Subject: Two-pole 80 A breaker for our distribution boards

Hello,

We build distribution boards for workshops and small commercial buildings. We need a resettable two-pole miniature circuit breaker, 80 A at 400 V AC, 50 Hz, that protects the cable against overload and short circuit. We expect to take 100,000 a year.

It must carry 1.13 times its rating, trip at 1.45 times, and trip at once between 3 and 5 times (B characteristic). It must break 10 kA. Both poles must open together, even if someone holds the handle on. Open contacts need at least 5 mm of air, and the front must show where the contacts really are. Hot gas must not blow towards the operator. We allow 14 W of heat for both poles together and expect 4,000 operations.

It clips on a 35 x 7.5 mm rail to EN 60715 and must come off with a screwdriver from the front. Some customers fix it to a plate instead, with M4 screws driven from the front. The cover plates suit a DIN 43880 nose 45 mm high, with shoulders 44 mm from the rail face. Width is three modules, 54 mm. Height may be 100 mm, and the door leaves 85 mm in front of the rail face, handle included. Mass: 600 g at most.

Cables are 25 to 50 mm² copper, one per terminal, tightened to 3.5 N m. The handle must stand a 60 N push. Boards are indoors, at -5 to 40 °C, and must be finger-safe (IP20) once wired.

The works cost should stay under 11 euros. You would make it in a normal switchgear works: presses, plastics and rubber moulding, plating, welding, machining, winding and assembly lines, with outside suppliers for castings, sintered parts, electronics, springs and standard hardware.

Regards,
Purchasing, switchboard division

# The design

## What 80 A and 10 kA ask of a 27 mm pole

Three modules give each pole 27 mm, or 23 mm inside 2 mm side walls. The heat limit allows each pole 7 W / 80² = 1.09 milliohm, so the current path must be short and thick.

The mechanical loads are 60 N on the handle and 3.5 N m on the M6 terminal screws. The screw force is about 3500 / (0.16 × 6) = 3.6 kN. The overload trip must fall between 90 and 116 A, and the instant trip between 240 and 400 A.

## Choosing how to sense, break and link the poles

| Question | Chosen | Alternative, and why it loses |
|---|---|---|
| Overload and short circuit | Bimetal and coil in series | Electronic trip: a transformer, board, supply and actuator per breaker, against an 11 euro aim |
| Contacts | One break per pole | Bridge with two breaks: a second contact joint in a 1.09 milliohm allowance, and more silver |
| Opening both poles | Coupler inside, tie bar outside | Tie bar alone: a held handle would also hold the second pole closed |
| Terminals | Offset 4 mm from the pole's middle | Centred: a 15 mm cage leaves 6 mm to the outer face, too little for an 8 mm screw channel |
| Case | Base and cover for each pole | One 54 mm case: its middle wall would force loading from two sides |

## Getting 6 mm of air from a small swing

The handle turns 90° and drives the carrier through a wire link and a latch. The carrier turns 21.6°. The first 7° only relaxes the contact spring; the other 14.6° lifts the arm. At 23.4 mm from the pivot that gives 23.4 × sin 14.6° = 5.9 mm, or 6.0 mm with the rounded heel. The arm's nearest approach to the yoke is about 5.6 mm.

Play and flexing take up about half of the 7°. The contact spring then gives about 15 N at 14 mm, so 15 × 14 / 23.4 = 9 N at the tip before friction. The opening spring gives 14.8 N at 7 mm, or 104 N mm, with the breaker off.

Switched on, the link carries about 32 N. Its line passes 1.4 mm from the latch's pin, and the latch holds at 11.7 mm, so the catch sees only 32 × 1.4 / 11.7 = 3.8 N. A light trip lever can release that. The latch then swings and the carrier opens whatever the handle does.

## Two triggers on one trip lever

The whole current passes through a 7 × 0.8 mm bimetal, whose tip lifts the trip lever. A parallel path would leave it too cool. A screw bends its springy support to calibrate it, and resin then locks the screw.

Three turns of 3.8 mm wire pull a plunger against a 1.3 N spring. The striker frees the latch and then knocks the arm open through the lever's paddle.

Fine copper braids connect the moving arm to the bimetal. Two of 8 mm² resist the arm with an estimated 69 N mm at worst, well under the opening spring's 104. Two of 10 mm² would reach about 86, and at mid-swing leave only 135 - 86 = 49 for the coupler, which may need 43.

## Splitting the arc and venting it to the rear

Nine steel plates split the arc into ten. At 25 to 30 V each, two poles in series oppose 500 to 600 V to a supply peak of 566 V. Gas leaves through slots in the end faces, behind the plane of the rail face.

## Cable, rail and panel

The screw bears on a fixed copper plate and draws a steel cage forward, which squeezes the cable against the plate's back. The cage opens 11 × 11 mm, enough for 50 mm². A shutter rides on it, so a cable cannot slip in behind a closed cage.

One sprung slider between the poles locks the rail. Its spring gives at least 6.2 N, more than the 5.9 N weight of a 600 g breaker, and wedges a tapered nose behind the rail's lip to take up the play.

## Materials and processes at 100,000 a year

| Pieces | Material | Process, and what it asks |
|---|---|---|
| Four shells | BMC | Compression moulding: 0.6° draft, openings split on the seam |
| Handle, tie bar, slider, shutters, arc cheeks | PA6-GF30 V0 | Injection moulding |
| Carrier, flag, trip lever, coupler, bobbin, striker | PBT-GF30 V0 | Injection moulding: lugs along the pull |
| Latch | PPS-GF40 | Injection moulding |
| Window | PC V0 | Injection moulding |
| Terminal plates, arm, fixed contact | Copper ETP | Stamping: one thickness each |
| Braid block; coil | Copper ETP | Cropped from flat wire; wound |
| Contact tip | AgSnO2 | Pressed and sintered: plain prism |
| Bimetal; yoke and arc plates; runner | Bimetal strip; DC01; S355 | Stamping |
| Cage and its nut | 16MnCr5 | Stamped; headed and tapped; welded, then case hardened |
| Plunger, fixed core; terminal screw | C10C; 23MnB4 | Cold heading |
| Link and springs | Spring steel | Wire forming |
| Rivets | Brass C260 | Cut from tube, flanged in place |
| Calibration seal | Epoxy | Poured |

BMC withstands the arc and does not soften beside hot terminals. The cost aim settles the contacts: only the fixed side has a silver tip, while the arm is silver plated. It also favours staking and riveting over screws.

Dowel pins, the M2.5 calibration screw and nut, and bare braid are bought.

## Everything drops in from one side

1. Weld the conductors and braids into sets in a jig, away from plastics.
2. Add yoke, core and plunger to the magnetic set, and cages and screws to both terminal plates. Put the arc plates in their cheeks, and join both sets to them.
3. Lay pins, opening spring, carrier with flag and latch pin, and contact spring in the base, then lower the chute with its sets.
4. Add trip spring, latch, trip lever, return spring, handle, link and window, then calibration screw, shutters and cover.
5. Join the poles with coupler and slider between them, rivet, and stake on the tie bar.
6. Calibrate, seal and test.

## Verdict against the brief

| Target | Verdict |
|---|---|
| Width 54, height up to 100 mm | Met: 54 and 90 |
| 85 mm in front of the rail face | Met: 75.6, with the handle near mid-swing |
| Rail; nose 45, shoulders 44 mm | Met: recess 35.3 to 35.7; nose 45 and shoulders 44 at the seams, up to 0.4 less at the side faces through draft |
| M4 fixing | Met: 4.4 mm slots at the foot of 8 mm channels |
| Screwdriver release | Met: 2.3 mm of slider travel, foot reached from the front |
| 600 g | Met: specified at 533 g; the pieces sum to less |
| 5 mm of air | Met: 5.6 at the closest place |
| True contact indication | Met with the handle free: when the arm leaves the tip, green is still half a degree short of the window; with the handle forced, the carrier's flexing must be worked out against that half degree, and tested |
| Gas away from operator | To be tested: the slots lie behind the rail face, but the handle's opening is not sealed |
| 14 W | Missed: an estimated 1.1 to 1.2 milliohm a pole gives 14.1 to 15.4 W. The bimetal must shed up to 1.2 - 1.09 = 0.11 milliohm through a less resistive grade; it then heats less, so the overload trip must be worked out again, and the loss, still about 14 W at worst, measured |
| Overload and instant trip | To be tested: estimates are about 100 A, and a hold up to 260 to 300 A |
| 10 kA; 4,000 operations; -5 to 40 °C | To be tested |
| Both poles open, handle held | To be tested: the coupler needs an estimated 27 to 43 N mm until the other latch is free, by about mid-swing, where the opening spring gives 19.3 × 7 = 135 and stiff braids leave 135 - 69 = 66. A spring 1.3 mm shorter when free would leave only 105 - 69 = 36, where up to 40 is needed. The stronger one loads both catches more, so the coupler and both trips must be tested with it |
| 60 N on the handle | Missed: if one pole alone is welded, its link takes about 60 × 13.5 / 3.6 = 225 N from a push at the handle's tip, up to 4.4 mm beside its wire. Wire of 2 mm then sees 225 × 4.4 / 0.785 = 1260 MPa, or 1330 with the pull itself, and sets only at about 1500; wire of 1.5 mm would see 225 × 4.4 / 0.331 = 2990 and bend for good. The latch's soft pin, bent by up to 225 × 2.5 = 560 N mm, sees 560 / 0.785 = 713 MPa and takes a set, so a hardened pin to ISO 8734 must replace it. The carrier takes the load too: its lug under the arm must be worked out, and the forced-handle test must include both |
| 3.5 N m; 25 to 50 mm² clamping | To be tested |
| IP20 wired | To be tested; screw heads lie 3.7 mm deep in 7.2 mm wells |
| 11 euros | Not costed; single tips, one slider and a riveted case serve it |

Some weak spots stay open. Contact force and overtravel, a little over 1 mm, are at the low end. The arm braids bend on little more than 3 mm, because the pole has no room for more, so their life is the main endurance risk: the strands' strain over 4,000 operations must be worked out before release. The arm passes the bimetal by only about 0.6 mm. On an upright rail the breaker needs end stops. The riveted case cannot be serviced.

## A bimetal that is still too warm, and a latch pin too soft

The model below doesn't have the less resistive bimetal or the hardened latch pins yet. Both hold up release: the heat limit and the overload trip hang on the bimetal, and the 60 N push on the pins.

design.py (build123d, millimetres) builds the pieces and their assembly, and ends with product, the parts list, where each made piece names the folder of its shop programs. Its other words: bodies: what moves as one, the first standing still; joins: how the copies of a body hold; joints: a tree, each at 0 in the pose drawn; lifted: off the floor for this move; stops: copies that meet at the end of a range; followers: pushed along until they touch; springs: their two ends; order: each copy with the way it comes from, and how far; show: about six seconds of the product at work; stands: false if it is held, hung or bolted down; mounted: what a wall, door or bench holds; in_place: wound, tied or threaded where it sits; yearly: how many are made in a year; spec: the ratings, loads, sizes and flows of such a product; tools: tool points with their payload. Part 1 of 2:

FILE: design.py
"""Two-pole 80 A thermal-magnetic circuit breaker for a 35 mm rail, switched off."""
from collections import namedtuple
from functools import cache
from math import acos, asin, atan2, cos, degrees, radians, sin, tan

from build123d import *


# A pole lies about x = 0 with the rail's face at y = 0; points are (y, z), angles count from +y to +z.
POLE, HEIGHT, SIDE_WALL, WALL, DRAFT, PLAY, FIT = 27, 90, 2, 1.5, 0.6, 0.2, 0.15
HALF, MID = POLE / 2, HEIGHT / 2
FLOOR = HALF - SIDE_WALL
BACK, SHOULDER, FRONT, NOSE = 5.5, -44, -65.5, 45  # DIN 43880 nose and shoulders
NOSE_LO, NOSE_HI = MID - NOSE / 2, MID + NOSE / 2
RAIL, LIP, LIP_ROOT, HOOK = 35.3, 1.3, 1.05, 1.7  # EN 60715 rail 35 x 7.5: recess, tapered slot, hook
RAIL_LO, RAIL_HI = MID - RAIL / 2, MID + RAIL / 2
RIVETS = [(-39.5, 71), (-61.5, 63.5), (-54.5, 26), (-1.5, 22.5)]
RIVET_D, RIVET_WALL, RIVET_HEAD, RIVET_SINK = 3, 0.3, 4.4, 3
LAP, LAP_GAP, REAR_WALL, SLEEVE_R, COLLAR_R = 5, 0.1, 2.6, 3, 4.3  # base and cover overlap
NOSE_LAP = [(-49.6, 30.5), (-48.1, 30.5), (-48.1, 25.3), (-42.5, 25.3), (-42.5, 23.4), (-42, 23.4), (-42, 21.5),
            (-40.5, 21.5), (-40.5, 20), (-42.2, 20), (-42.75, 21), (-42.75, 22.6), (-43.9, 23.75),
            (-47.8, 23.75), (-48.3, 24), (-49.6, 24)]  # a lip that follows yoke and bobbin
KEY, KEY_Y, ROOF = (6.5, 2), -1.65, 73.2
CHANNEL, CHEEK, CHEEK_R, CHEEK_Y, SEAM_Y = 8, 4.2, 10, -60.5, -49
VENT_Y, VENTS = 0.7, {1: (13, 1.3, 71.8, 73.1), -1: (9, 2, 19.4, 17.2)}  # width, gap, and the inlet
WINDOW_W, WINDOW_H, WINDOW_Z = 5, 3.4, 45.6

# Terminals: the upper one lies right of the pole's middle, the lower one left
TERM_X, TERM_Z, TONGUE_Y, MOUTH, SCREW_WELL = 4, 36, -18.5, 13, 7.2
TERM_W, TONGUE_T, TONGUE_END = 10, 2, 3  # the terminal plates' tongues
CAGE_W, CAGE_H, CAGE_T, CAGE_R, CAGE_NUT, CAGE_OPEN, CAGE_TRAVEL = 15, 12, 2, 3, 6, 11, 9.65
CAGE_IN, CAGE_NUT_Z = CAGE_W - 2 * CAGE_T, 1 + PLAY
SHUTTER_T, SHUTTER_RIB, APRON = 0.8, 1, 3.8
SCREW_D, SCREW_PITCH, SCREW_L, HEAD_D, HEAD_H, RECESS = 6, 1, 17, 9, 3.8, 2.6  # M6 shank
SCREW_Y, SLOT_W, SLOT_DEPTH = TONGUE_Y - 1 - SCREW_L, 1.2, 1.6
CROSS = [tuple(Vector(p).rotate(Axis.Z, a))[:2] for a in (0, 90, 180, 270)
         for p in ((1.3, -SLOT_W / 2), (3, -SLOT_W / 2), (3, SLOT_W / 2), (1.3, SLOT_W / 2))]

# Handle
AXLE, DRUM_R, DRUM_W, HOOD_R, OFF, SWING, LEVER_T = Vector(-62, 33), 7, 9.6, 8.1, 43, 90, 4
BAR_IN, BAR_OUT, BAR_T, GROOVE, GROOVE_END, TONGUE_W = 9.5, 13.5, 4.4, 1.8, 12.3, 8
SEAL_D, SEAL_Y = 1.4, -8.2
STAKE_D, STAKE_Y, STAKE = 1.4, -10.7, 0.6  # the tie bar is staked into each lever from below
LEDGE = 29.5  # stops the handle at on, and carries the return spring's leg
RESET = 13  # room past off, in which the return spring takes up all play and draws the latch home

# Mechanism; its points count from the main pivot, with the contacts closed
PIVOT, PIN_D, PIN_L, PIN_ROOM, HUB_R, HUB_END, BOSS_X = Vector(-47.5, 52), 2.5, 22, 22.7, 2.4, 8.3, 8.4
CRANK, CRANK_ON, LINK_D, LINK_BEND, LINK_X, LINK_LEG = 4.3, 68, 2, 3, 8, 7
EYE, LATCH_PIN, LATCH_PIN_D, LATCH_PIN_L = Vector(-11.8, 0), Vector(-12.9, 4.3), 2, 8
LATCH_R, LATCH_ARC, LATCH_T, LATCH_HUB, LATCH_X, CATCH, CATCH_GAP = 11.7, 26, 1.6, 2.8, 2.2, 0.65, 0.3
LATCH_PIN_X = LATCH_X + LATCH_HUB + PLAY - LATCH_PIN_L
PLATE_X, PLATE_T, TRIP_X, TRIP_T, LUG_X = -2.2, 3, LATCH_X + LATCH_T + PLAY, 2.5, 1.8
COUPLER_R, COUPLER_ANGLE, COUPLER_D, LOST_MOTION, DISC_R, DISC_T, JOURNAL_D = 11.7, 104, 2.8, 1, 14, 1.2, 5
WIPE = 7  # play and flexing in the linkage take up about half of it
TRIP, KICK = 8, 5  # the trip lever's turn up to the open arm; the striker throws the closed arm by the second
ARM_T, ARM_EDGE, ARM_SEAT, RIM_R = 3, -3.6, Vector(14, 0.8), 14.8
ARM_GUIDE, ARM_SIDE_PLAY = (-27, -25.2, 52, 56), 0.3
PADDLE, FINGER = Vector(10.5, -6.3), Vector(8.5, 5.35)
FLAG_T, FLAG_PEG, FLAG_PEG_D, FLAG_HEAD = 1.2, Vector(-11.3, -1.3), 1.7, (2.7, 0.9)
TRIP_SEAT, OPENING_SEAT, OPENING_X = Vector(-3.3, 7.3), Vector(-36.5, 59), -8.7

# Magnetic release and contact
COIL_Y, COIL_Z, COIL_R, COIL_WIRE, COIL_PITCH, COIL_TURNS, COIL_TAIL = -37.5, 28.2, 6.8, 3.8, 4.2, 3, 8
YOKE_LO, YOKE_HI, BOBBIN_D, BORE, BOBBIN_Z = 24.5, 43.9, 9, 7.4, 21.5
YOKE_TILT, YOKE_HOLE = 4, BOBBIN_D + 2 * FIT  # its lower leg rises over the lip of the case
PLUNGER_D, PLUNGER_L, WELL_D, WELL, STROKE, CORE_L, ROD_D, STRIKER_L = 6.8, 11.9, 3.2, 7, 4, 4, 1.8, 17.2
CORE_D, CORE_NECK, CORE_HEAD, PLUNGER_Z = 7.1, 5, (6.2, 0.6), BOBBIN_Z + 1
CORE_Z = PLUNGER_Z + PLUNGER_L + STROKE
STRIKER_Z, STRIKER_HEAD = PLUNGER_Z + PLUNGER_L - WELL, 2
TAIL_Y = COIL_Y + COIL_R + COIL_WIRE / 2
TIP, TIP_SIZE = Vector(TAIL_Y + 4.7, 46), (6.4, 4, 1.2)

# Thermal release: the whole current heats the bimetal, which stands on the springy head of the runner;
# the calibration screw bends this, and a half turn moves the bimetal's tip by 0.5
ADJUSTER, ADJUSTER_D, ADJUSTER_L, NUT_AF, NUT_T, RESIN_L = Vector(-4.7, 67.7), 2.5, 4, 5, 2, 4.5
BEND = 5  # degrees that the bimetal bends at about 1.45 x the rated current

# Braids: bare copper of 0.05 strands, in pairs of one length that share the current; the arm's are thinner, so that
# the opening spring overcomes them. Each end of a pair is compacted to one pad and resistance welded flat
Braid = namedtuple("Braid", "mm2 d free_length")
AMPS, ARM_BRAID, TERMINAL_BRAID = 80, Braid(8, 4.2, 29.5), Braid(10, 4.6, 10.1)
BLOCK, BLOCK_SIZE = Vector(21, -4.25), (7.5, 4.5, 4)  # on the arm's far side
# The arm's pair rises from the block, arches over the arm, and rolls as that swings
BLOCK_WELDS = [(-8, (19, -3), 95, -5), (-7.6, (22.8, -3), 85, 5)]  # x, point on the arm, heading, lean toward +x
CRESTS = [(-2, (-30.5, 69)), (-1, (-26, 68))]  # x, point
BIMETAL_WELDS = [(4.9, (8.5, 3.5), 40), (8.5, (9, 2.9), 25)]  # x, point from the bimetal's tip, rise from its face
# The terminal's pair sags from the bimetal's foot to the plate's crossbar, and gives way to calibration
FOOT_WELD_X, CROSSBAR_WELD_X, TERMINAL_WELDS_Z, SAG, FLARE = 5, -6.5, (65, 69.3), 20, 10
CROSSBAR_W, CROSSBAR_Z, HORN_NOTCH, PLATE_LEDGE = 2 * (FLOOR - 0.3), (63.5, 72), (4, 1.7), 1.3
BARRIER_Y, BARRIER_Z, HORN_GAP = TONGUE_Y - 2.5, 62.8, 4.6

# Arc chute and rail slider
ARC_PLATES, ARC_PITCH, ARC_T, ARC_W, ARC_H, ARC_Y, ARC_Z = 9, 1.7, 0.8, 20, 17, -11.5, 27
ARC_CHEEK, ARC_TAB, ARC_TAB_Z, ARC_STAKE = (17, 25, 1.4), 5, 8, (6, 0.5)
SLIDER_W, SLIDER_STEM, SLIDER_T, SLIDER_TRAVEL, WEDGE = 12, 3.6, 2.6, 2.3, 0.6
WING_W, WING_Z, FOOT_W, FOOT_Z = 16, (23, 25.5), 6.5, 2.1
RAIL_SEAT, RAIL_SEAT_X = Vector(LIP + SLIDER_T / 2, 14.5), -1.4

# The terminal tongues are plain, without serrations
# Bent strips: centre line, thickness, inside radius, width, x of the middle
Strip = namedtuple("Strip", "path t r w x")
LOWER_PLATE = Strip([(TONGUE_Y, TONGUE_END), (TONGUE_Y, 20), (TAIL_Y + 1, 20), (TAIL_Y + 1, COIL_Z + 2)],
                    TONGUE_T, 2, TERM_W, -TERM_X)
FIXED_CONTACT = Strip([(TAIL_Y + 0.75, 38.3), (TAIL_Y + 0.75, 44.05), (TAIL_Y + 8.65, 44.05),
                       (TAIL_Y + 8.65, ARC_Z)], 1.5, 1.2, 11, 0)
YOKE = Strip([(-31, YOKE_LO + 0.75), (-47.25, YOKE_LO + 0.75 + 16.25 * tan(radians(YOKE_TILT))),
              (-47.25, 40.3), (-42.6, YOKE_HI - 0.75),
              (-33.2, YOKE_HI - 0.75)], 1.5, 0.8, 14, 0)  # its slanted corner keeps clear of the open arm
BIMETAL = Strip([(-9.9, CROSSBAR_Z[1]), (-9.9, 61.5), (-41, 55.35)], 0.8, 1, 7, 6)
RUNNER = Strip([(-9.1, 69.5), (-9.1, 56.7), (-15, 55.5), (-15, 51), (-3.25, 45), (-3.25, ARC_Z + 2)], 0.8, 1, 18, 0)
RUNNER_FREE = 3.5  # its head is bent so much further than it sits
CAGE_LEG = [((CAGE_W - CAGE_T) / 2, z) for z in (CAGE_NUT_Z + CAGE_NUT, -1 - CAGE_OPEN - CAGE_T / 2)]
CAGE = Strip([*CAGE_LEG, *[(-y, z) for y, z in reversed(CAGE_LEG)]], CAGE_T, CAGE_R, CAGE_H, 0)

# Compression springs: wire, outside diameter, active coils, free and fitted length
Spring = namedtuple("Spring", "wire outer active_coils free_length fitted_length")
CONTACT_SPRING = Spring(0.6, 4.2, 5, 10.4, 8.5)
OPENING_SPRING = Spring(0.6, 4, 10, 16.5, 12)
TRIP_SPRING = Spring(0.2, 3, 6, 7.8, 6)
CORE_SPRING = Spring(0.25, 2.8, 12, 15.5, 9)  # holds the plunger up to about 3.7 x the rated current
RAIL_SPRING = Spring(0.4, 2.6, 13, 13.4, 10)
RETURN_WIRE, RETURN_R, RETURN_PITCH, RETURN_TURNS, RETURN_LEGS, RETURN_X = 0.5, 3.1, 0.6, 9.5, (9, 4.8), -11
RETURN_PRELOAD = 180


def turned(point, angle):
    return Vector(point).rotate(Axis.Z, angle)


def polar(radius, angle):
    return turned((radius, 0), angle)


def heading(v):
    return degrees(atan2(v.Y, v.X))


def elbow(centre, radius, other, reach, hand=-1):
    """Angle of an arm about centre whose end lies at reach from the other point."""
    span = (other - centre).length
    return (heading(other - centre) + hand * degrees(acos((radius**2 + span**2 - reach**2) / (2 * radius * span)))) % 360


PIN_ON, PIN_OFF = (AXLE + polar(CRANK, a) for a in (CRANK_ON, CRANK_ON + SWING))
LINK_L = (PIVOT + EYE - PIN_ON).length
OPEN = elbow(PIVOT, EYE.length, PIN_OFF, LINK_L) - 180  # the carrier's turn from closed to open
EYE_OFF, LATCH_OFF = (PIVOT + turned(p, OPEN) for p in (EYE, LATCH_PIN))
NOSE_ANGLE = heading(LATCH_PIN) + 180 - degrees(acos(LATCH_R / LATCH_PIN.length))
LATCH_NOSE = LATCH_PIN + polar(LATCH_R, NOSE_ANGLE)
EAR, DOG = (COUPLER_ANGLE + way * degrees(asin(COUPLER_D / 2 / COUPLER_R)) for way in (-1, 1))
OPENING_END = OPENING_SEAT - (OPENING_SPRING.fitted_length, 0)


def collapsed(handle, carrier=OPEN):
    """The released latch's angle, with the handle so far from off and the carrier so far from closed."""
    pin = AXLE + polar(CRANK, CRANK_ON + SWING + handle)
    angle = elbow(PIVOT + turned(LATCH_PIN, carrier), (EYE - LATCH_PIN).length, pin, LINK_L, 1)
    return (angle - carrier - heading(EYE - LATCH_PIN) + 180) % 360 - 180


COLLAPSE, HALF_WAY = collapsed(-SWING), collapsed(-SWING, OPEN / 2)
STOP_LUG = turned((7.8, LEDGE + 0.05 - AXLE.Y), SWING - OFF)


def at(x):
    return Plane.YZ.offset(x)


def outline(*points, mode=Mode.ADD):
    face = Face(Wire.make_polygon([Vector(p) for p in points]))
    add(face if face.normal_at().Z > 0 else -face, mode=mode)


def patch(u0, u1, v0, v1, mode=Mode.ADD):
    outline((u0, v0), (u1, v0), (u1, v1), (u0, v1), mode=mode)


def discs(radius, *centres, mode=Mode.ADD):
    with Locations(*centres):
        Circle(radius, mode=mode)


def sector(inner, outer, start, end, centre=(0, 0)):
    a, b = (Edge.make_circle(r, Plane(origin=centre), start, end) for r in (inner, outer))
    add(Face(Wire([b, Edge.make_line(b @ 1, a @ 1), a, Edge.make_line(a @ 0, b @ 0)])))


def pull(amount, mode=Mode.ADD):
    """Extrudes the last sketch with the mould's draft."""
    plane = BuildPart._get_context().pending_face_planes[0]
    way = plane.z_dir * (1 if amount > 0 else -1)
    add([solid.draft([f for f in solid.faces() if abs(f.normal_at().dot(way)) < 0.01],
                     Plane(plane.origin, z_dir=way), DRAFT)
         for solid in extrude(amount=amount, dir=plane.z_dir, mode=Mode.PRIVATE).solids()], mode=mode)


def bore(diameter, *centres, span=(-POLE, POLE)):
    with BuildSketch(at(span[0])) as holes:
        discs(diameter / 2, *centres)
    extrude(holes.sketch, amount=span[1] - span[0], mode=Mode.SUBTRACT)


def spigot(x, seat, angle, size):
    """A square peg for a spring's end, over a window through which the mould forms it."""
    with Locations(Pos(x, seat.X, seat.Y) * Rot(angle, 0, 0) * Pos(0, 1.4, 0)):
        Box(POLE, 1.4, size, align=(Align.CENTER, Align.MAX, Align.CENTER), mode=Mode.SUBTRACT)
        Box(size, 2, size, align=(Align.CENTER, Align.MAX, Align.CENTER))


def strip_section(strip):
    with BuildSketch() as section:
        with BuildLine():
            FilletPolyline(*strip.path, radius=strip.r + strip.t / 2)
        trace(line_width=strip.t)
    return section.sketch


def make_strip(strip):
    with BuildPart() as piece:
        with BuildSketch(at(0)):
            add(strip_section(strip))
        extrude(amount=strip.w / 2, both=True)
    return piece.part


def base_side():
    """The room on the base's side of the seam, which steps over to run through each terminal."""
    with BuildPart() as room:
        Box(POLE, 3 * HEIGHT, 3 * HEIGHT, align=(Align.MAX, Align.CENTER, Align.CENTER))
        for end, mode in ((1, Mode.ADD), (-1, Mode.SUBTRACT)):
            with BuildSketch(at(0)):
                outline(*[(y, MID + end * z) for y, z in
                          ((SEAM_Y, 18), (-30, 18), (-30, 27), (30, 27), (30, 70), (SEAM_Y, 70))])
            pull(end * TERM_X, mode)
    return room.part


def laps(gap):
    """What stands from the base into the cover, to locate it and to lengthen the creepage paths"""
    with BuildPart() as lips:
        with BuildSketch(at(0)):  # between the arc chamber and the rail, and round the rivet below it
            patch(-REAR_WALL - 2 * gap, gap - REAR_WALL / 2 - LAP_GAP, RIVETS[3][1] + SLEEVE_R + 0.5 - gap, 65.5 + gap)
            sector(SLEEVE_R + LAP_GAP - gap, COLLAR_R + 2 * gap, 92 - 20 * gap, 215 + 20 * gap, RIVETS[3])
        pull(LAP + gap)
        with BuildSketch(at(TERM_X)):  # sleeve round the rivet beside the upper terminal
            discs(SLEEVE_R + gap, RIVETS[0])
        pull(LAP + gap)
        with BuildSketch(at(-FLOOR)):  # between the live yoke and the seam under the nose
            outline(*NOSE_LAP)
            if gap:
                offset(amount=gap, kind=Kind.INTERSECTION)
        pull(FLOOR + LAP + gap)
        for end in (-1, 1):  # these keys lead the cover onto the pins, and take the terminals' torque
            with BuildSketch(at(end * TERM_X)), Locations((KEY_Y, MID + end * TERM_Z)):
                SlotOverall(*(size + 2 * gap for size in KEY), rotation=90)
            pull(LAP + 1 + gap)
            if not gap:
                tip = end * TERM_X + LAP + 1
                chamfer(lips.edges().filter_by_position(Axis.X, tip - 0.01, tip + 0.01), 0.4)
    return lips.part


def shell_blank(side):
    """The outside of a base (side -1) or a cover (side 1)."""
    face, channel_z = side * HALF, MID - side * TERM_Z
    with BuildPart() as blank:
        with BuildSketch(at(-side * TERM_X)) as profile:
            outline((SHOULDER, 0), (BACK, 0), (BACK, RAIL_LO), (0, RAIL_LO), (0, RAIL_HI), (LIP_ROOT, RAIL_HI),
                    (LIP, RAIL_HI - HOOK), (3, RAIL_HI - HOOK), (BACK, RAIL_HI), (BACK, 65), (0.5, 65), (0.5, 70.5),
                    (BACK, 70.5), (BACK, HEIGHT), (SHOULDER, HEIGHT), (SHOULDER, NOSE_HI), (FRONT, NOSE_HI),
                    (FRONT, NOSE_LO), (SHOULDER, NOSE_LO))
            fillet([v for v in profile.vertices() if v.X < -1 or abs(v.Y - MID) > TERM_Z], 0.7)
            discs(HOOD_R, AXLE)
            outline((FRONT, 41.6), (FRONT - 1, 39.6), (FRONT, 39.6))  # blend that keeps the wall full
            discs(0.9, *[AXLE + polar(HOOD_R + 0.5, 180 + a) for a in (-30, 30)], mode=Mode.SUBTRACT)
            discs(0.5, (SEAM_Y, NOSE_LO - 0.25), (SEAM_Y, NOSE_HI + 0.25), mode=Mode.SUBTRACT)
        pull(side * (HALF + TERM_X))
        with BuildSketch(at(side * (HALF - CHEEK))):  # cheek beside the handle
            discs(CHEEK_R, (CHEEK_Y, AXLE.Y))
        pull(side * CHEEK)
        # Channel for an M4 fixing screw, its slotted foot, and the sealing notch at the other end
        for z, wide, deep, to in ((channel_z, CHANNEL, CHANNEL, BACK - 2.5), (channel_z, 4.4, 6.2, BACK),
                                  (HEIGHT - channel_z, 1.8, 2.4, SHOULDER + 2.5)):
            with BuildSketch(Plane.XZ.offset(-SHOULDER)):
                with BuildLine():
                    x, r = face - side * (deep - wide / 2), wide / 2
                    Polyline((x, z + r), (face, z + r + 0.1), (face, z - r - 0.1), (x, z - r))
                    ThreePointArc((x, z - r), (face - side * deep, z), (x, z + r))
                make_face()
            extrude(amount=to - SHOULDER, dir=(0, 1, 0), mode=Mode.SUBTRACT)
        if side < 0:  # notch from the top into the channel
            with BuildSketch(Plane.XY.offset(HEIGHT)) as notch:
                outline((face, -27.1), (face + 7.5, -27), (face + 7.5, -17), (face, -16.9))
                fillet(notch.vertices().group_by(Axis.X)[-1], 2.5)
            extrude(amount=channel_z - HEIGHT, mode=Mode.SUBTRACT)
        with BuildSketch(at(face)):  # notches for seals and add-on clips
            for end in (-1, 1):
                patch(FRONT - 6, FRONT - 2.3, AXLE.Y + end * 2.9, AXLE.Y + end * 5.3)
                patch(SHOULDER - 1, SHOULDER + 1.2, MID + end * 24.5, MID + end * 27.5)
        extrude(amount=-side * 1.4, mode=Mode.SUBTRACT)
    return blank.part


@cache
def make_shell(side):
    # The chamber with its ribs and seats
    seam, face = -side * TERM_X, side * HALF

    def pocket(floor):
        pull(floor - seam, Mode.SUBTRACT)

    def rib(top):
        pull(side * (top - FLOOR))

    with BuildPart() as shell:
        add(shell_blank(side))
        with BuildSketch(at(seam)):  # switch chamber
            y, nose = SHOULDER + WALL, FRONT + WALL
            outline((y, BOBBIN_Z - PLAY), (COIL_Y + 2, BOBBIN_Z - PLAY), (COIL_Y + 2, 16.8), (-REAR_WALL, 16.8),
                    (-REAR_WALL, 62.5), (-7.4, 62.5), (-7.4, ROOF), (-35, ROOF), (-35, 69.4),
                    (-43.4, NOSE_HI - WALL), (-58.4, NOSE_HI - WALL), (-58.4, 62.2), (-60.2, 60.4), (nose, 60.4),
                    (nose, 42), (-65, 39.5), (-66.2, 37), (nose, 28), (nose, 24), (-57.6, 24), (-57.6, 28),
                    (-56, LEDGE), (-51.4, LEDGE), (-51.4, 24.2), (-43.6, 24), (y, 22.6))
            discs(DRUM_R - 1, AXLE)
            discs(COLLAR_R, RIVETS[3], *RIVETS[:side > 0], mode=Mode.SUBTRACT)
        pocket(side * FLOOR)
        with BuildSketch(at(side * FLOOR)):  # frame round the arc chute's cheek
            patch(ARC_Y - 10.2, -1, ARC_Z - 1.7, ARC_Z + ARC_CHEEK[1] + 1.7)
            with Locations((ARC_Y, ARC_Z + ARC_CHEEK[1] / 2)):
                Rectangle(ARC_CHEEK[0] + PLAY, ARC_CHEEK[1] + PLAY, mode=Mode.SUBTRACT)
        rib(9.5)
        with BuildSketch(at(side * FLOOR)):  # bosses for the pins
            discs(2.6, AXLE, PIVOT)
        rib(BOSS_X)
        with BuildSketch(at(side * FLOOR)):  # seat of the yoke
            patch(-49.8, -44.8, 23.5, YOKE_HI - YOKE.t)
        rib(5.2)
        with BuildSketch(at(side * FLOOR)):  # ribs that carry the fixed contact and the runner
            patch(TIP.X - 1, TIP.X + 1, 28, 46.5)
            patch(TAIL_Y + 1, TAIL_Y + 8.5, 28, 30)
            patch(-17.6, -12.8, 52.3, 57.9)
            if side < 0:  # the carrier's stop
                discs(1.5, PIVOT + turned((12, 12.8), OPEN))
        rib(3.3)
        with BuildSketch(at(side * FLOOR)):  # barrier: an arm braid on the upper terminal plate would bypass the bimetal
            patch(BARRIER_Y, TONGUE_Y, BARRIER_Z, ROOF + PLAY)
        rib(HORN_GAP / 2)
        for top, reach in ((ROOF, side * FLOOR), (MID + TERM_Z, TERM_X + side * (TERM_W / 2 + 0.05))):
            with BuildSketch(at(seam)), Locations((TONGUE_Y, 0)):  # slots for that plate's crossbar and tongue
                patch(-TONGUE_T / 2 - PLAY, TONGUE_T / 2 + PLAY, BARRIER_Z - 1, top)
            pocket(reach)
        with BuildSketch(at(side * FLOOR)):  # ledge under the crossbar's end
            patch(BARRIER_Y, TONGUE_Y + TONGUE_T / 2, CROSSBAR_Z[0] - WALL, CROSSBAR_Z[0] - LAP_GAP)
        rib(FLOOR - PLATE_LEDGE)
        if side < 0:
            with BuildSketch(at(-FLOOR)):  # seat of the opening spring
                with Locations(OPENING_SEAT):
                    patch(-2, 2, -3.5, 3.5)
                    patch(-2, 0, -2.1, 2.1, mode=Mode.SUBTRACT)
            rib(6.7)
        else:
            with BuildSketch(at(FLOOR)):  # keeps the link in its holes
                patch(FRONT + 1, -55, 42, 44)
            rib(LINK_X + LINK_D / 2 + PLAY)
            with BuildSketch(at(FLOOR)):  # keeps the latch and its pin on the carrier
                patch(LATCH_OFF.X - 1.4, LATCH_OFF.X + 0.1, 50, 57.5)
            rib(LATCH_PIN_X + LATCH_PIN_L + 2 * PLAY)
            with BuildSketch(at(FLOOR)):  # guides the arm past the bimetal's edge
                patch(*ARM_GUIDE)
            rib(ARM_T / 2 + ARM_SIDE_PLAY)
        with BuildSketch(at(seam)):  # trap for the calibration nut
            patch(ADJUSTER.X - ADJUSTER_L, ADJUSTER.X + 0.08, ADJUSTER.Y - NUT_AF / 2 - FIT, ADJUSTER.Y + NUT_AF / 2 + FIT)
        pocket(side * 3)
        with Locations(on(0, (1, ADJUSTER.Y), -90)):
            Hole(ADJUSTER_D / 2 + PLAY, 6)
        for strip in (LOWER_PLATE, FIXED_CONTACT, YOKE, RUNNER):
            with BuildSketch(at(seam)):
                add(strip_section(strip))
                offset(amount=PLAY, kind=Kind.INTERSECTION)
            pocket(strip.x + side * (strip.w / 2 + 0.05))
        with BuildSketch(at(seam)):  # handle slot: its lower edge stops a lever that is forced past off
            discs(DRUM_R + 0.3, AXLE)
            with Locations(Location(AXLE, OFF + RESET), Location(AXLE, OFF - SWING - 2)):
                patch(-BAR_IN, 0, -LEVER_T / 2, LEVER_T / 2)
            patch(FRONT - 6, FRONT, NOSE_LO, AXLE.Y + 5.5)
        pocket(side * (DRUM_W / 2 + PLAY))
        with Locations(*[Plane((side * BOSS_X, p.X, p.Y), z_dir=(-side, 0, 0)) for p in (AXLE, PIVOT)]):
            CounterSinkHole(PIN_D / 2 + 0.05, PIN_D / 2 + 0.5, PIN_ROOM / 2 - BOSS_X, 90)
        for end in (-1, 1):
            x, z, top = end * TERM_X, MID + end * TERM_Z, MID + end * MID
            throat, edge = TONGUE_Y + 1 + CAGE_OPEN, z + end * CAGE_H / 2
            back, roof = throat + CAGE_T, edge + end * (SHUTTER_T + 0.35)
            with BuildSketch(at(seam)):  # room for the cage and its shutter
                patch(SCREW_Y - 0.5, back + 0.5, z - end * (CAGE_H / 2 + 0.25), roof)
                patch(back, back + SHUTTER_RIB + 0.5, edge - end * (SHUTTER_RIB + PLAY), roof)
                patch(back, back + APRON + 0.3, edge - end * PLAY, roof)
            pocket(x + side * (CAGE_W / 2 + 0.3))
            with BuildSketch(at(seam)), Locations((SCREW_Y - HEAD_H / 2, z)):  # room for the screw's head
                Rectangle(HEAD_H + 2 * PLAY, HEAD_D + 0.5)
            pocket(x + side * (HEAD_D / 2 + PLAY))
            with Locations(Plane((x, SHOULDER, z), z_dir=(0, -1, 0))):
                Hole(SCREW_WELL / 2, SCREW_Y - SHOULDER)
            with BuildSketch(Plane.XY.offset(top)):  # cable mouth
                with BuildLine():
                    y, r = TONGUE_Y + 1, MOUTH / 2
                    Polyline((x - r, y + 4), (x - r, throat), (x, throat + 0.1), (x + r, throat), (x + r, y + 4))
                    ThreePointArc((x + r, y + 4), (x, y), (x - r, y + 4))
                make_face()
            extrude(amount=3, dir=(0, 0, -end), mode=Mode.SUBTRACT)
            with BuildSketch(at(seam)):  # its rear wall leads the cable into the cage
                outline((throat - 1, top - end * 1.8), (y + MOUTH + 1, top + end * 0.3), (throat - 1, top + end * 0.3))
            pocket(x + side * MOUTH / 2)
            with BuildSketch(at(seam)):  # gas vent
                wide, gap, root, inlet = VENTS[end]
                patch(VENT_Y, VENT_Y + gap, root, top + end)
                patch(-8, VENT_Y + gap, root, inlet)
            pocket(x + side * wide / 2)
            with BuildSketch(at(seam)):  # label recess, deep above the nose as far as the seam
                patch(SHOULDER - 1, SHOULDER + (1 if end > 0 > side else 0.45), MID + end * 25, MID + end * 29)
            pocket(side * 9)
        if side < 0:
            with BuildSketch(at(0)):
                with Locations((FRONT, WINDOW_Z)):
                    add(window_section(0.1))
            pull(-WINDOW_W, Mode.SUBTRACT)
        add(base_side(), mode=Mode.INTERSECT if side < 0 else Mode.SUBTRACT)
        add(laps(LAP_GAP * (side > 0)), mode=Mode.ADD if side < 0 else Mode.SUBTRACT)
        with BuildSketch(at(seam - side * LAP)):
            discs(RIVET_D / 2 + 0.33, *RIVETS)
        pocket(face + side * LAP)
    return shell.part


def as_outer(body, side):
    """The features of a side face that stays in sight."""
    face = side * HALF
    with BuildPart() as shell:
        add(body)
        bore(RIVET_HEAD + 0.4, *RIVETS, span=(face, face - side * RIVET_SINK))
        bore(3, (-1, 17), span=(face, face - side * 1.5))
        with BuildSketch(at(face)):  # scored knock-outs for add-on devices
            for length, wide, mode in ((8.5, 5, Mode.ADD), (6.3, 2.8, Mode.SUBTRACT)):
                with Locations((-60.5, 56), (-8.5, 29)):
                    SlotOverall(length, wide, rotation=70, mode=mode)
            patch(-50, -37, 25, 31)
            patch(-43, -37, 17, 26)
            outline((-49, 26), (-42, 26), (-42, 18), (-38, 18), (-38, 30), (-49, 30), mode=Mode.SUBTRACT)
        extrude(amount=-side * 0.4, mode=Mode.SUBTRACT)
    return shell.part


def make_outer_shell(side):
    return as_outer(make_shell(side), side)


def as_inner(body, side):
    """The features of a side face that meets the other pole"""
    face, track = at(side * HALF), (LIP - PLAY, LIP + SLIDER_T + FIT)
    with BuildPart() as shell:
        add(body)
        with BuildSketch(face):  # recess for the trip coupler, round its journal
            discs(DISC_R + 0.3, PIVOT)
            discs(JOURNAL_D / 2, PIVOT, mode=Mode.SUBTRACT)
        extrude(amount=-side * (DISC_T / 2 + FIT), mode=Mode.SUBTRACT)
        with BuildSketch(face):  # slot for its pin
            SlotArc(Edge.make_circle(COUPLER_R, Plane(origin=PIVOT), COUPLER_ANGLE - 2, COUPLER_ANGLE + OPEN + TRIP),
                    COUPLER_D + 0.5)
        extrude(amount=-side * SIDE_WALL, mode=Mode.SUBTRACT)
        wings = (*track, WING_Z[0] - SLIDER_TRAVEL - 0.1, WING_Z[1] + 0.1, WING_W / 2)
        nose = (track[0] - WEDGE, BACK + 1, WING_Z[1] - 1.2, RAIL_LO + 1, SLIDER_W / 2)
        stem = (*track, -1, WING_Z[0], SLIDER_STEM)
        spring = (*track, RAIL_SEAT.Y - 0.03, WING_Z[0], RAIL_SPRING.outer + 0.1)
        for *room, deep in (wings, nose, stem if side < 0 else spring):  # room for the rail slider
            with BuildSketch(face):
                patch(*room)
            pull(-side * (deep + FIT), Mode.SUBTRACT)
        if side > 0:
            with BuildSketch(face):  # a ramp between the cables leads a screwdriver over the slider's foot
                outline((-14, -1), (BACK + 1, -1), (BACK + 1, FOOT_Z + 1.6), (0, FOOT_Z + 1.6))
            pull(-FOOT_W - 0.3, Mode.SUBTRACT)
    return shell.part


def make_inner_shell(side):
    return as_inner(make_shell(side), side)


def window_section(gap):
    """Ridged on both edges, to slide into the base's wall."""
    h = WINDOW_H / 2 + gap
    with BuildSketch() as section:
        edge = [(0.1 - 4 * gap, h), (0.4, h), (0.8, h + 0.4), (1.2, h), (WALL + 6 * gap, h)]
        outline(*edge, *[(y, -z) for y, z in reversed(edge)])
    return section.sketch


def make_window():
    with BuildPart() as window:
        with BuildSketch(at(0)):
            add(window_section(0))
        pull(0.05 - WINDOW_W)
    return window.part


def make_handle():
    """The lever points to -y."""
    crank = polar(CRANK, CRANK_ON + SWING - OFF)
    peg = turned((3.5, RETURN_R + RETURN_WIRE / 2 + 0.9), -OFF)
    with BuildPart() as handle:
        with BuildSketch(at(0)):
            Circle(DRUM_R)
            patch(-BAR_IN, 0, -LEVER_T / 2, LEVER_T / 2)
            with Locations(Location(STOP_LUG, SWING - OFF)):
                patch(-3, 0, 0, 2.4)
        pull(DRUM_W / 2)
        with BuildSketch(at(0)):  # tongue for the tie bar
            patch(0.1 - GROOVE_END, -DRUM_R, -GROOVE / 2, GROOVE / 2)
        extrude(amount=TONGUE_W / 2)
        with BuildSketch(at(DRUM_W / 2)):  # coring
            sector(HUB_R + 0.3, DRUM_R - 1.7, 155, 335)
            sector(HUB_R + 0.3, DRUM_R - 1.7, 25, 80)
        pull(1 - DRUM_W / 2, Mode.SUBTRACT)
        with BuildSketch(at(DRUM_W / 2)):
            Circle(HUB_R)
        pull(HUB_END - DRUM_W / 2)
        mirror(about=Plane.YZ)
        with BuildSketch(at(-DRUM_W / 2)):  # peg for the return spring
            discs(0.9, peg)
        extrude(amount=-1.8)
        bore(PIN_D + FIT, (0, 0))
        bore(LINK_D + FIT, crank)
        for d, y in ((SEAL_D, SEAL_Y), (STAKE_D, STAKE_Y)):  # holes for a sealing wire and for the stake
            with Locations((0, y, LEVER_T / 2)):
                Hole(d / 2)
    return handle.part


def make_tie_bar(staked=True):
    with BuildPart() as bar:
        with BuildSketch(Plane.XZ.offset(BAR_IN)):
            Rectangle(2 * POLE, BAR_T)
        pull(BAR_OUT - BAR_IN)
        chamfer(bar.edges().group_by(Axis.Y)[0], 0.6)
        with BuildSketch(Plane.XZ.offset(BAR_IN)):  # wings on both sides of each lever
            with GridLocations(POLE, 0, 2, 1):
                patch(CHEEK + 0.5 - HALF, HALF - CHEEK - 0.5, -1.4, BAR_T / 2)
                Rectangle(DRUM_W + 0.1, BAR_T, mode=Mode.SUBTRACT)
        extrude(amount=-0.8)
        with BuildSketch(Plane.XZ.offset(GROOVE_END)):
            with GridLocations(POLE, 0, 2, 1):  # a socket for each lever
                RectangleRounded(TONGUE_W + 1, GROOVE + 0.1, 0.4)
            with GridLocations(2 * POLE, 0, 2, 1):  # recessed ends
                Rectangle(4, GROOVE)
        extrude(amount=-GROOVE_END, mode=Mode.SUBTRACT)
        if staked:
            for z, mode in ((-BAR_T / 2, Mode.SUBTRACT), (-(GROOVE + 0.1) / 2, Mode.ADD)):
                with BuildSketch(Plane.XY.offset(z)):
                    discs(STAKE_D / 2, (-HALF, STAKE_Y), (HALF, STAKE_Y))
                extrude(amount=STAKE, mode=mode)
    return bar.part


def make_link():
    with BuildPart() as link:
        with BuildLine():
            FilletPolyline((-LINK_LEG, 0), (0, 0), (0, LINK_L), (-LINK_LEG, LINK_L), radius=LINK_BEND)
        with BuildSketch(at(-LINK_LEG)):
            Circle(LINK_D / 2)
        sweep()
    return link.part


def make_carrier():
    back = PLATE_X - PLATE_T
    seat = ARM_SEAT + (0, CONTACT_SPRING.fitted_length)
    heel = turned(OPENING_END - PIVOT, -OPEN)
    ear = [polar(COUPLER_R + r, EAR + a) for r, a in ((-1.4, -15), (1.4, -12), (1.4, 0), (-1.4, 0))]
    with BuildPart() as carrier:
        with BuildSketch(at(PLATE_X)):
            outline((16.5, -5.6), (16.5, seat.Y + 2), (4.5, seat.Y + 2), *ear[1:3], polar(9.8, EAR), (-4.8, 8.6),
                    (-7, 6.3), (-13, 6.3), (-14.5, 3), (-14.7, -1), (-8, -5.6))
            discs(2.4, LATCH_PIN)
            sector(3, RIM_R, 177, 216)
        pull(-PLATE_T)
        with BuildSketch(at(PLATE_X)):
            outline((4.5, 5.5), (6.5, 5.5), (6.5, seat.Y), (16.5, seat.Y), (16.5, seat.Y + 2), (4.5, seat.Y + 2))
            patch(13.5, 16.5, -5.6, ARM_EDGE)  # lifts the arm off the fixed contact
        pull(LUG_X - PLATE_X)
        with BuildSketch(at(PLATE_X)):  # ear that drives the coupler
            outline(*ear)
        pull(TRIP_X + TRIP_T - PLATE_X)
        with BuildSketch(at(PLATE_X)):
            discs(2.4, LATCH_PIN)
        pull(LATCH_X - 0.1 - PLATE_X)
        with BuildSketch(at(PLATE_X)), Locations(Location(LATCH_PIN, NOSE_ANGLE - LATCH_ARC)):  # the latch's stop
            patch(8.5, 10.5, -2.6, 0)
        pull(LATCH_X + LATCH_T - PLATE_X)
        with BuildSketch(at(PLATE_X)):  # seat of the trip spring
            patch(-4.7, TRIP_SEAT.X, 5.6, 8.5)
        pull(TRIP_SPRING.outer / 2 - PLATE_X)
        with BuildSketch(at(PLATE_X)):  # rim that shows in the window when the contacts are closed
            sector(RIM_R - 1.5, RIM_R - 0.05, 178, 215)
        extrude(amount=2.7)
        with BuildSketch(at(PLATE_X)):
            Circle(HUB_R)
        extrude(amount=-PLATE_X - ARM_T / 2 - 0.1)
        with BuildSketch(at(back)):
            Circle(HUB_R)
        pull(-HUB_END - back)
        with BuildSketch(at(back)), Locations(Location(heel, -OPEN)):  # lug for the opening spring
            patch(-2.8, 0, -2, 2)
        pull(OPENING_X - 2 - back)
        spigot(0, seat, -90, 1.8)
        spigot(0, TRIP_SEAT, 0, 1.6)
        spigot(OPENING_X, heel, -OPEN, 1.8)
        bore(PIN_D + FIT, (0, 0))
        bore(LATCH_PIN_D - 0.02, LATCH_PIN, span=(LATCH_PIN_X, LATCH_X))  # press fit
        bore(FLAG_PEG_D + FIT, FLAG_PEG)
    return carrier.part


def make_flag(staked=True):
    """Its peg is heat staked over the carrier. It reaches the window only once the arm has left the fixed contact."""
    back, (d, high) = PLATE_X - PLATE_T, FLAG_HEAD
    end = FLAG_HEAD if staked else (FLAG_PEG_D, high * (d / FLAG_PEG_D)**2)
    with BuildPart() as flag:
        with BuildSketch(at(back)):
            sector(9, RIM_R + FLAG_T, 173, 200)
        extrude(amount=-FLAG_T)
        with BuildSketch(at(back)):
            sector(RIM_R, RIM_R + FLAG_T, 173, 196.5 - WIPE)
        pull(5.7)
        add(on(back, FLAG_PEG) * ALONG_X * make_round((FLAG_PEG_D, PLATE_T), end))
    return flag.part


def make_latch():
    """Its rim cams the catch aside as the handle draws it back. It insulates the link from the live arm."""
    rim = [LATCH_PIN + polar(LATCH_R - drop, NOSE_ANGLE - share * LATCH_ARC) for share, drop in ((0, 0), (0.5, 0.35), (1, 1))]
    with BuildPart() as latch:
        with BuildSketch():
            with BuildLine():
                Polyline(rim[0], LATCH_PIN, rim[2])
                ThreePointArc(*rim[::-1])
            make_face()
        extrude(amount=LATCH_T)
        with BuildSketch():
            SlotCenterPoint((EYE + LATCH_PIN) / 2, EYE, 4.6)
        extrude(amount=LATCH_HUB)
        for d, centre in ((LATCH_PIN_D, LATCH_PIN), (LINK_D, EYE)):
            with Locations(centre):
                Hole((d + FIT) / 2)
    return latch.part


def make_trip_lever():
    lug = TRIP_SEAT + (TRIP_SPRING.fitted_length, 0)
    paddle = [(6.5, PADDLE.Y), PADDLE, *[turned((r, ARM_EDGE), -TRIP) for r in (11.1, 7)]]
    dog = [polar(r, DOG + LOST_MOTION + a) for r, a in ((9, 0), (COUPLER_R + 1.3, 0), (COUPLER_R + 1.3, 9), (6.4, 17))]
    catch = LATCH_NOSE.length - CATCH_GAP
    corner = heading(LATCH_NOSE) % 360 - degrees(CATCH / catch)
    with BuildPart() as lever:
        with BuildSketch(at(TRIP_X)):
            outline(*paddle[:3], (4.5, 0), (4.5, 6), (9.2, 6), (8.5, 7.8), (4.5, 9), (1, 9.3), *dog,
                    (-6.3, 1), (-7.7, -3.6), (-6.3, -5.7), (-3, -6.2), (3, -4.5))
            discs(1, FINGER)  # over the bimetal's tip
        extrude(amount=TRIP_T)
        with BuildSketch(at(TRIP_X + TRIP_T)):
            Circle(HUB_R)
        extrude(amount=HUB_END - TRIP_X - TRIP_T)
        with BuildSketch(at(TRIP_X)):
            outline(*paddle)  # passes the striker's blow on to the arm
            patch(lug.X, 4.5, 5.5, 8.9)
        pull(-LUG_X - TRIP_X)
        with BuildSketch(at(TRIP_X)):  # catch
            sector(catch - 1.7, catch, corner, corner + 22)
        extrude(amount=LATCH_X - PLAY - TRIP_X)
        with BuildSketch(at(TRIP_X)):  # keeps the arm out of the latch's way
            sector(HUB_R, 3.8, -115, 60)
        extrude(amount=ARM_T / 2 + 0.1 - TRIP_X)
        spigot(0, lug, 180, 1.6)
        bore(PIN_D + FIT, (0, 0))
    return lever.part


def make_coupler():
    """A disc that turns between the poles on the main axis, and shuts the slots in their walls. The ear of the
    carrier that flies open drives its pin against the dog of the other pole's trip lever."""
    with BuildPart() as coupler:
        with BuildSketch(at(0)):
            Circle(DISC_R)
            Circle((JOURNAL_D + PLAY) / 2, mode=Mode.SUBTRACT)
        extrude(amount=DISC_T / 2, both=True)
        for root, end in ((-DISC_T / 2, TRIP_X - HALF), (DISC_T / 2, HALF + TRIP_X + TRIP_T)):
            with BuildSketch(at(root)):
                discs(COUPLER_D / 2, polar(COUPLER_R, COUPLER_ANGLE))
            pull(end - root)
    return coupler.part


def make_arm():
    heel = turned(TIP - PIVOT + (0, 4), -WIPE)
    with BuildPart() as arm:
        with BuildSketch():
            outline((0, ARM_EDGE), (heel.X, ARM_EDGE), heel + polar(4, -55), (30, -4), (30, -1.5), (22, 3), (0, 3))
            Circle(3.8)
            discs(4, heel)
            with Locations(ARM_SEAT):
                patch(-2.3, 2.3, 0, 3, mode=Mode.SUBTRACT)
            Circle((PIN_D + PLAY) / 2, mode=Mode.SUBTRACT)
        extrude(amount=ARM_T)
    return arm.part


def make_braid_block():
    """Sets the braids' weld off from the arm, so that they arch over it on a wide radius."""
    with BuildPart() as block:
        Box(*BLOCK_SIZE, align=(Align.CENTER, Align.CENTER, Align.MAX))
    return block.part


def make_upper_plate():
    """A tongue on a crossbar, whose long end takes the braids from the bimetal's foot."""
    low, (radius, deep) = CROSSBAR_Z[0], HORN_NOTCH
    with BuildPart() as plate:
        with BuildSketch() as blank:
            patch(-CROSSBAR_W / 2, CROSSBAR_W / 2, 0, CROSSBAR_Z[1] - low)
            patch(TERM_X - TERM_W / 2, TERM_X + TERM_W / 2, 0, HEIGHT - TONGUE_END - low)
            discs(radius, (0, deep - radius), mode=Mode.SUBTRACT)  # room for the arm's horn as it flies open
            fillet(blank.vertices(), TONGUE_T / 2)
        extrude(amount=TONGUE_T)
    return plate.part


def make_tip():
    with BuildPart() as tip:
        Box(*TIP_SIZE, align=(Align.CENTER, Align.CENTER, Align.MAX))
        fillet(tip.edges().filter_by(Axis.Z), 0.5)
    return tip.part


def make_winding(wire, radius, pitch, turns, legs):
    """Wire wound about z from (radius, 0, 0), with a straight leg at each end."""
    with BuildPart() as winding:
        with BuildSketch(Plane.XZ) as section:
            discs(wire / 2, (radius, 0))
        sweep(path=Edge.make_helix(pitch, pitch * turns, radius, lefthand=True), is_frenet=True)
        extrude(section.sketch, amount=-legs[0])
        extrude(Pos(0, 0, pitch * turns) * Rot(0, 0, -360 * turns) * section.sketch, amount=legs[1])
    return winding.part


def make_coil():
    return make_winding(COIL_WIRE, COIL_R, COIL_PITCH, COIL_TURNS, (COIL_TAIL, COIL_TAIL))


def make_return_spring():
    return make_winding(RETURN_WIRE, RETURN_R, RETURN_PITCH, RETURN_TURNS, RETURN_LEGS)


def make_yoke():
    with BuildPart() as yoke:
        add(make_strip(YOKE))
        for end, tilt, d in ((YOKE.path[0], YOKE_TILT, YOKE_HOLE), (YOKE.path[-1], 0, CORE_NECK + PLAY)):
            with Locations(on(0, end, -tilt) * Pos(0, COIL_Y - end[0], YOKE.t)):
                Hole(d / 2, 2 * YOKE.t)
    return yoke.part


def make_round(*steps, hole=0, floor=0):
    """Steps (diameter, length) along z, with a hole from floor to the top."""
    with BuildPart() as piece:
        z = 0
        for d, length in steps:
            with BuildSketch(Plane.XY.offset(z)):
                Circle(d / 2)
            extrude(amount=length)
            z += length
        if hole:
            with Locations((0, 0, z)):
                Hole(hole / 2, z - floor)
    return piece.part


def make_bobbin():
    top = YOKE_HI - YOKE.t
    with BuildPart() as bobbin:
        add(make_round((BOBBIN_D, YOKE_LO - BOBBIN_Z - 1), (BOBBIN_D + 1, 1), (BOBBIN_D, top - YOKE_LO)))
        with BuildSketch(Plane.XY.offset(top - BOBBIN_Z)):
            Circle(BORE / 2)
        pull(PLUNGER_Z - top, Mode.SUBTRACT)
    return bobbin.part


def make_plunger():
    return make_round((PLUNGER_D, PLUNGER_L), hole=WELL_D, floor=PLUNGER_L - WELL)


def make_core(staked=True):
    """Its shoulder takes the plunger's blow, and its neck is riveted over the yoke."""
    hole, (d, high) = ROD_D + 2 * PLAY, CORE_HEAD
    end = CORE_HEAD if staked else (CORE_NECK, round(high * (d**2 - hole**2) / (CORE_NECK**2 - hole**2), 1))
    return make_round((CORE_D, CORE_L), (CORE_NECK, YOKE.t), end, hole=hole)


def make_striker():
    """The core spring holds its head on the floor of the plunger's well."""
    return make_round((WELL_D - PLAY, STRIKER_HEAD), (ROD_D, STRIKER_L - STRIKER_HEAD))


def make_rivet():
    flange = (RIVET_HEAD, RIVET_WALL)
    return make_round(flange, (RIVET_D, 2 * (POLE - RIVET_SINK)), flange, hole=RIVET_D - 2 * RIVET_WALL)


def make_spring(spring):
    return make_round((spring.outer, spring.fitted_length), hole=spring.outer - 2 * spring.wire)


def make_cage_nut():
    with BuildPart() as nut:
        with BuildSketch():
            Rectangle(CAGE_IN, CAGE_IN)
            Circle(SCREW_D / 2, mode=Mode.SUBTRACT)
        extrude(amount=CAGE_NUT)
    return nut.part


def make_screw():
    with BuildPart() as screw:
        Cylinder(HEAD_D / 2, HEAD_H, align=(Align.CENTER, Align.CENTER, Align.MIN))
        fillet(screw.edges().sort_by(Axis.Z)[-1], 1)
        Cylinder(SCREW_D / 2, SCREW_L, align=(Align.CENTER, Align.CENTER, Align.MAX))
        with BuildSketch(Plane.XY.offset(HEAD_H)):  # cross recess with straight flanks
            outline(*CROSS)
        extrude(amount=-RECESS, mode=Mode.SUBTRACT)
        with BuildSketch(Plane.XY.offset(HEAD_H)):  # slot for a flat blade
            Rectangle(HEAD_D + 1, SLOT_W)
        extrude(amount=-SLOT_DEPTH, mode=Mode.SUBTRACT)
    return screw.part


def make_arc_plate(staked=True):
    wide, deep = ARC_STAKE
    neck = ARC_W / 2 + ARC_CHEEK[2] - deep
    end = (deep, wide) if staked else (deep * wide / ARC_TAB, ARC_TAB)
    with BuildPart() as plate:
        with BuildSketch() as blank:
            outline((-ARC_W / 2, 0), (ARC_W / 2, 0), (ARC_W / 2, ARC_H), (5, ARC_H), (0, 7), (-5, ARC_H),
                    (-ARC_W / 2, ARC_H))
            fillet(blank.vertices(), 0.8)
            with Locations((0, ARC_TAB_Z)):
                Rectangle(2 * neck, ARC_TAB)
                with GridLocations(2 * neck + end[0], 0, 2, 1):  # spread over the cheeks
                    Rectangle(*end)
        extrude(amount=ARC_T)
    return plate.part


def make_arc_cheek():
    """Holds the plates, and rises beside the contacts as a gassing wall."""
    wide, high, thick = ARC_CHEEK
    with BuildPart() as cheek:
        with BuildSketch(at(0)):
            RectangleRounded(wide, high, 0.8, align=(Align.CENTER, Align.MIN))
            with Locations((0, ARC_TAB_Z)), GridLocations(ARC_PITCH, 0, ARC_PLATES, 1):
                Rectangle(ARC_T + 0.1, ARC_TAB + PLAY, mode=Mode.SUBTRACT)
        extrude(amount=thick)
        with BuildSketch(at(thick)):  # groove for the staked tabs
            with Locations((0, ARC_TAB_Z)):
                Rectangle(wide, ARC_STAKE[0] + 1)
        extrude(amount=-ARC_STAKE[1], mode=Mode.SUBTRACT)
    return cheek.part

def make_shutter():
    """Rides on the cage between two ribs: it covers the live rim, and its apron shuts the mouth behind the cage."""
    front, back = CAGE_NUT_Z + CAGE_NUT + 0.1, -1 - CAGE_OPEN - CAGE_T - 0.1
    with BuildPart() as shutter:
        with BuildSketch():
            patch(-CAGE_W / 2, CAGE_W / 2, back + 0.1 - APRON, front + SHUTTER_RIB)
            with Locations((0, back + CAGE_T - 0.1)):
                RectangleRounded(CAGE_IN, CAGE_OPEN + CAGE_R, CAGE_R, align=(Align.CENTER, Align.MIN), mode=Mode.SUBTRACT)
        extrude(amount=SHUTTER_T)
        with BuildSketch():
            for y in (front, back - SHUTTER_RIB):
                patch(-CAGE_W / 2, CAGE_W / 2, y, y + SHUTTER_RIB)
        extrude(amount=-SHUTTER_RIB)
    return shutter.part


def make_slider():
    """One catch for both poles. Its ramp rides over the rail's lip, and the taper behind it wedges the lip fast."""
    top, root = RAIL_LO + SLIDER_TRAVEL, RAIL_LO - 0.5
    bay = RAIL_SEAT.Y + RAIL_SPRING.fitted_length
    wing = [(WING_W / 2, WING_Z[0]), (WING_W / 2, WING_Z[1]), (SLIDER_W / 2, WING_Z[1]), (SLIDER_W / 2, top)]
    with BuildPart() as slider:
        with BuildSketch(at(0)):
            outline((0, FIT), (SLIDER_T, FIT), (SLIDER_T, root), (BACK - LIP - PLAY, root), (BACK - LIP - PLAY, RAIL_LO),
                    (0.4, top), (0, top), (-WEDGE, RAIL_LO), (-WEDGE, root), (0, root))
        extrude(amount=WING_W / 2, both=True)
        with BuildSketch(Plane.XZ):
            outline((-FOOT_W, 0), (SLIDER_STEM, 0), (SLIDER_STEM, WING_Z[0]), *wing, *[(-x, z) for x, z in reversed(wing)],
                    (-3, WING_Z[0]), (-3, bay), (FIT, bay), (FIT, FOOT_Z + 0.6), (-0.5, FOOT_Z), (-FOOT_W, FOOT_Z))
        extrude(amount=SLIDER_T, both=True, mode=Mode.INTERSECT)
    return slider.part


def make_pin(d, length):
    with BuildPart() as pin:
        add(make_round((d, length)))
        chamfer(pin.edges().filter_by(GeomType.CIRCLE), d / 10)
    return pin.part


def make_adjuster():
    with BuildPart() as screw:
        Cylinder(ADJUSTER_D / 2, ADJUSTER_L, align=(Align.CENTER, Align.CENTER, Align.MAX))
        chamfer(screw.edges().sort_by(Axis.Z)[0], 0.3)
        with BuildSketch():
            RegularPolygon(0.65, 6, major_radius=False)
        extrude(amount=-1.5, mode=Mode.SUBTRACT)
    return screw.part


def make_nut():
    with BuildPart() as nut:
        with BuildSketch():
            RegularPolygon(NUT_AF / 2, 6, major_radius=False)
            Circle(ADJUSTER_D / 2, mode=Mode.SUBTRACT)
        extrude(amount=NUT_T)
    return nut.part


def make_seal():
    """Resin, poured after calibration: it locks the screw and shuts its hole."""
    return make_round((ADJUSTER_D + 2 * PLAY, RESIN_L))


POLES = (-HALF, HALF)
ALONG_X, ALONG_Y = Plane.YZ.location, Rot(-90, 0, 0)


def on(x, point=(0, 0), angle=0):
    point = Vector(point)
    return Pos(x, point.X, point.Y) * Rot(angle, 0, 0)


def each_pole(piece, *places):
    return [Pos(x, 0, 0) * place * piece for x in POLES for place in places]


if __name__ == "__main__":
    carried = on(0, PIVOT, OPEN)
    terminals = [on(end * TERM_X, (0, MID + end * TERM_Z), 90) for end in (-1, 1)]
    rivet = make_rivet()
    assembly = Compound(children=[
        on(-HALF) * make_outer_shell(-1),  # Outer base-1
        on(-HALF) * make_inner_shell(1),  # Inner cover-1
        on(HALF) * make_inner_shell(-1),  # Inner base-1
        on(HALF) * make_outer_shell(1),  # Outer cover-1
        *[on(RIVET_SINK - RIVET_WALL - POLE, p) * ALONG_X * rivet for p in RIVETS],  # Rivet
        on(0, AXLE, OFF) * make_tie_bar(),  # Tie bar-1
        carried * make_coupler(),  # Trip coupler-1
        *each_pole(make_window(), on(0, (FRONT, WINDOW_Z))),  # Window
        *each_pole(make_handle(), on(0, AXLE, OFF)),  # Handle
        *each_pole(make_return_spring(), on(RETURN_X, AXLE, -90) * ALONG_X),  # Return spring
        *each_pole(make_pin(PIN_D, PIN_L), *[on(-PIN_L / 2, p) * ALONG_X for p in (AXLE, PIVOT)]),  # Pin
        *each_pole(make_link(), on(LINK_X, PIN_OFF, heading(EYE_OFF - PIN_OFF))),  # Link
        *each_pole(make_carrier(), carried),  # Carrier
        *each_pole(make_flag(), carried),  # Flag
        *each_pole(make_pin(LATCH_PIN_D, LATCH_PIN_L), on(LATCH_PIN_X, LATCH_OFF) * ALONG_X),  # Latch pin
        *each_pole(make_latch(), carried * on(LATCH_X) * ALONG_X),  # Latch
        *each_pole(make_trip_lever(), carried),  # Trip lever
        *each_pole(make_arm(), carried * on(-ARM_T / 2) * ALONG_X),  # Contact arm
        *each_pole(make_braid_block(), carried * on(-ARM_T / 2, BLOCK) * ALONG_X),  # Braid block
        *each_pole(make_spring(CONTACT_SPRING), carried * on(0, ARM_SEAT)),  # Contact spring
        *each_pole(make_spring(TRIP_SPRING), carried * on(0, TRIP_SEAT) * ALONG_Y),  # Trip spring
        *each_pole(make_spring(OPENING_SPRING), on(OPENING_X, OPENING_END) * ALONG_Y),  # Opening spring
        *each_pole(make_strip(LOWER_PLATE), on(LOWER_PLATE.x)),  # Lower terminal plate
        *each_pole(make_coil(), on(0, (COIL_Y, COIL_Z)) * Rot(0, 0, 90)),  # Coil
        *each_pole(make_strip(FIXED_CONTACT), on(FIXED_CONTACT.x)),  # Fixed contact
        *each_pole(make_tip(), on(0, TIP)),  # Contact tip
        *each_pole(make_yoke(), on(YOKE.x)),  # Yoke
        *each_pole(make_bobbin(), on(0, (COIL_Y, BOBBIN_Z))),  # Bobbin
        *each_pole(make_plunger(), on(0, (COIL_Y, PLUNGER_Z))),  # Plunger
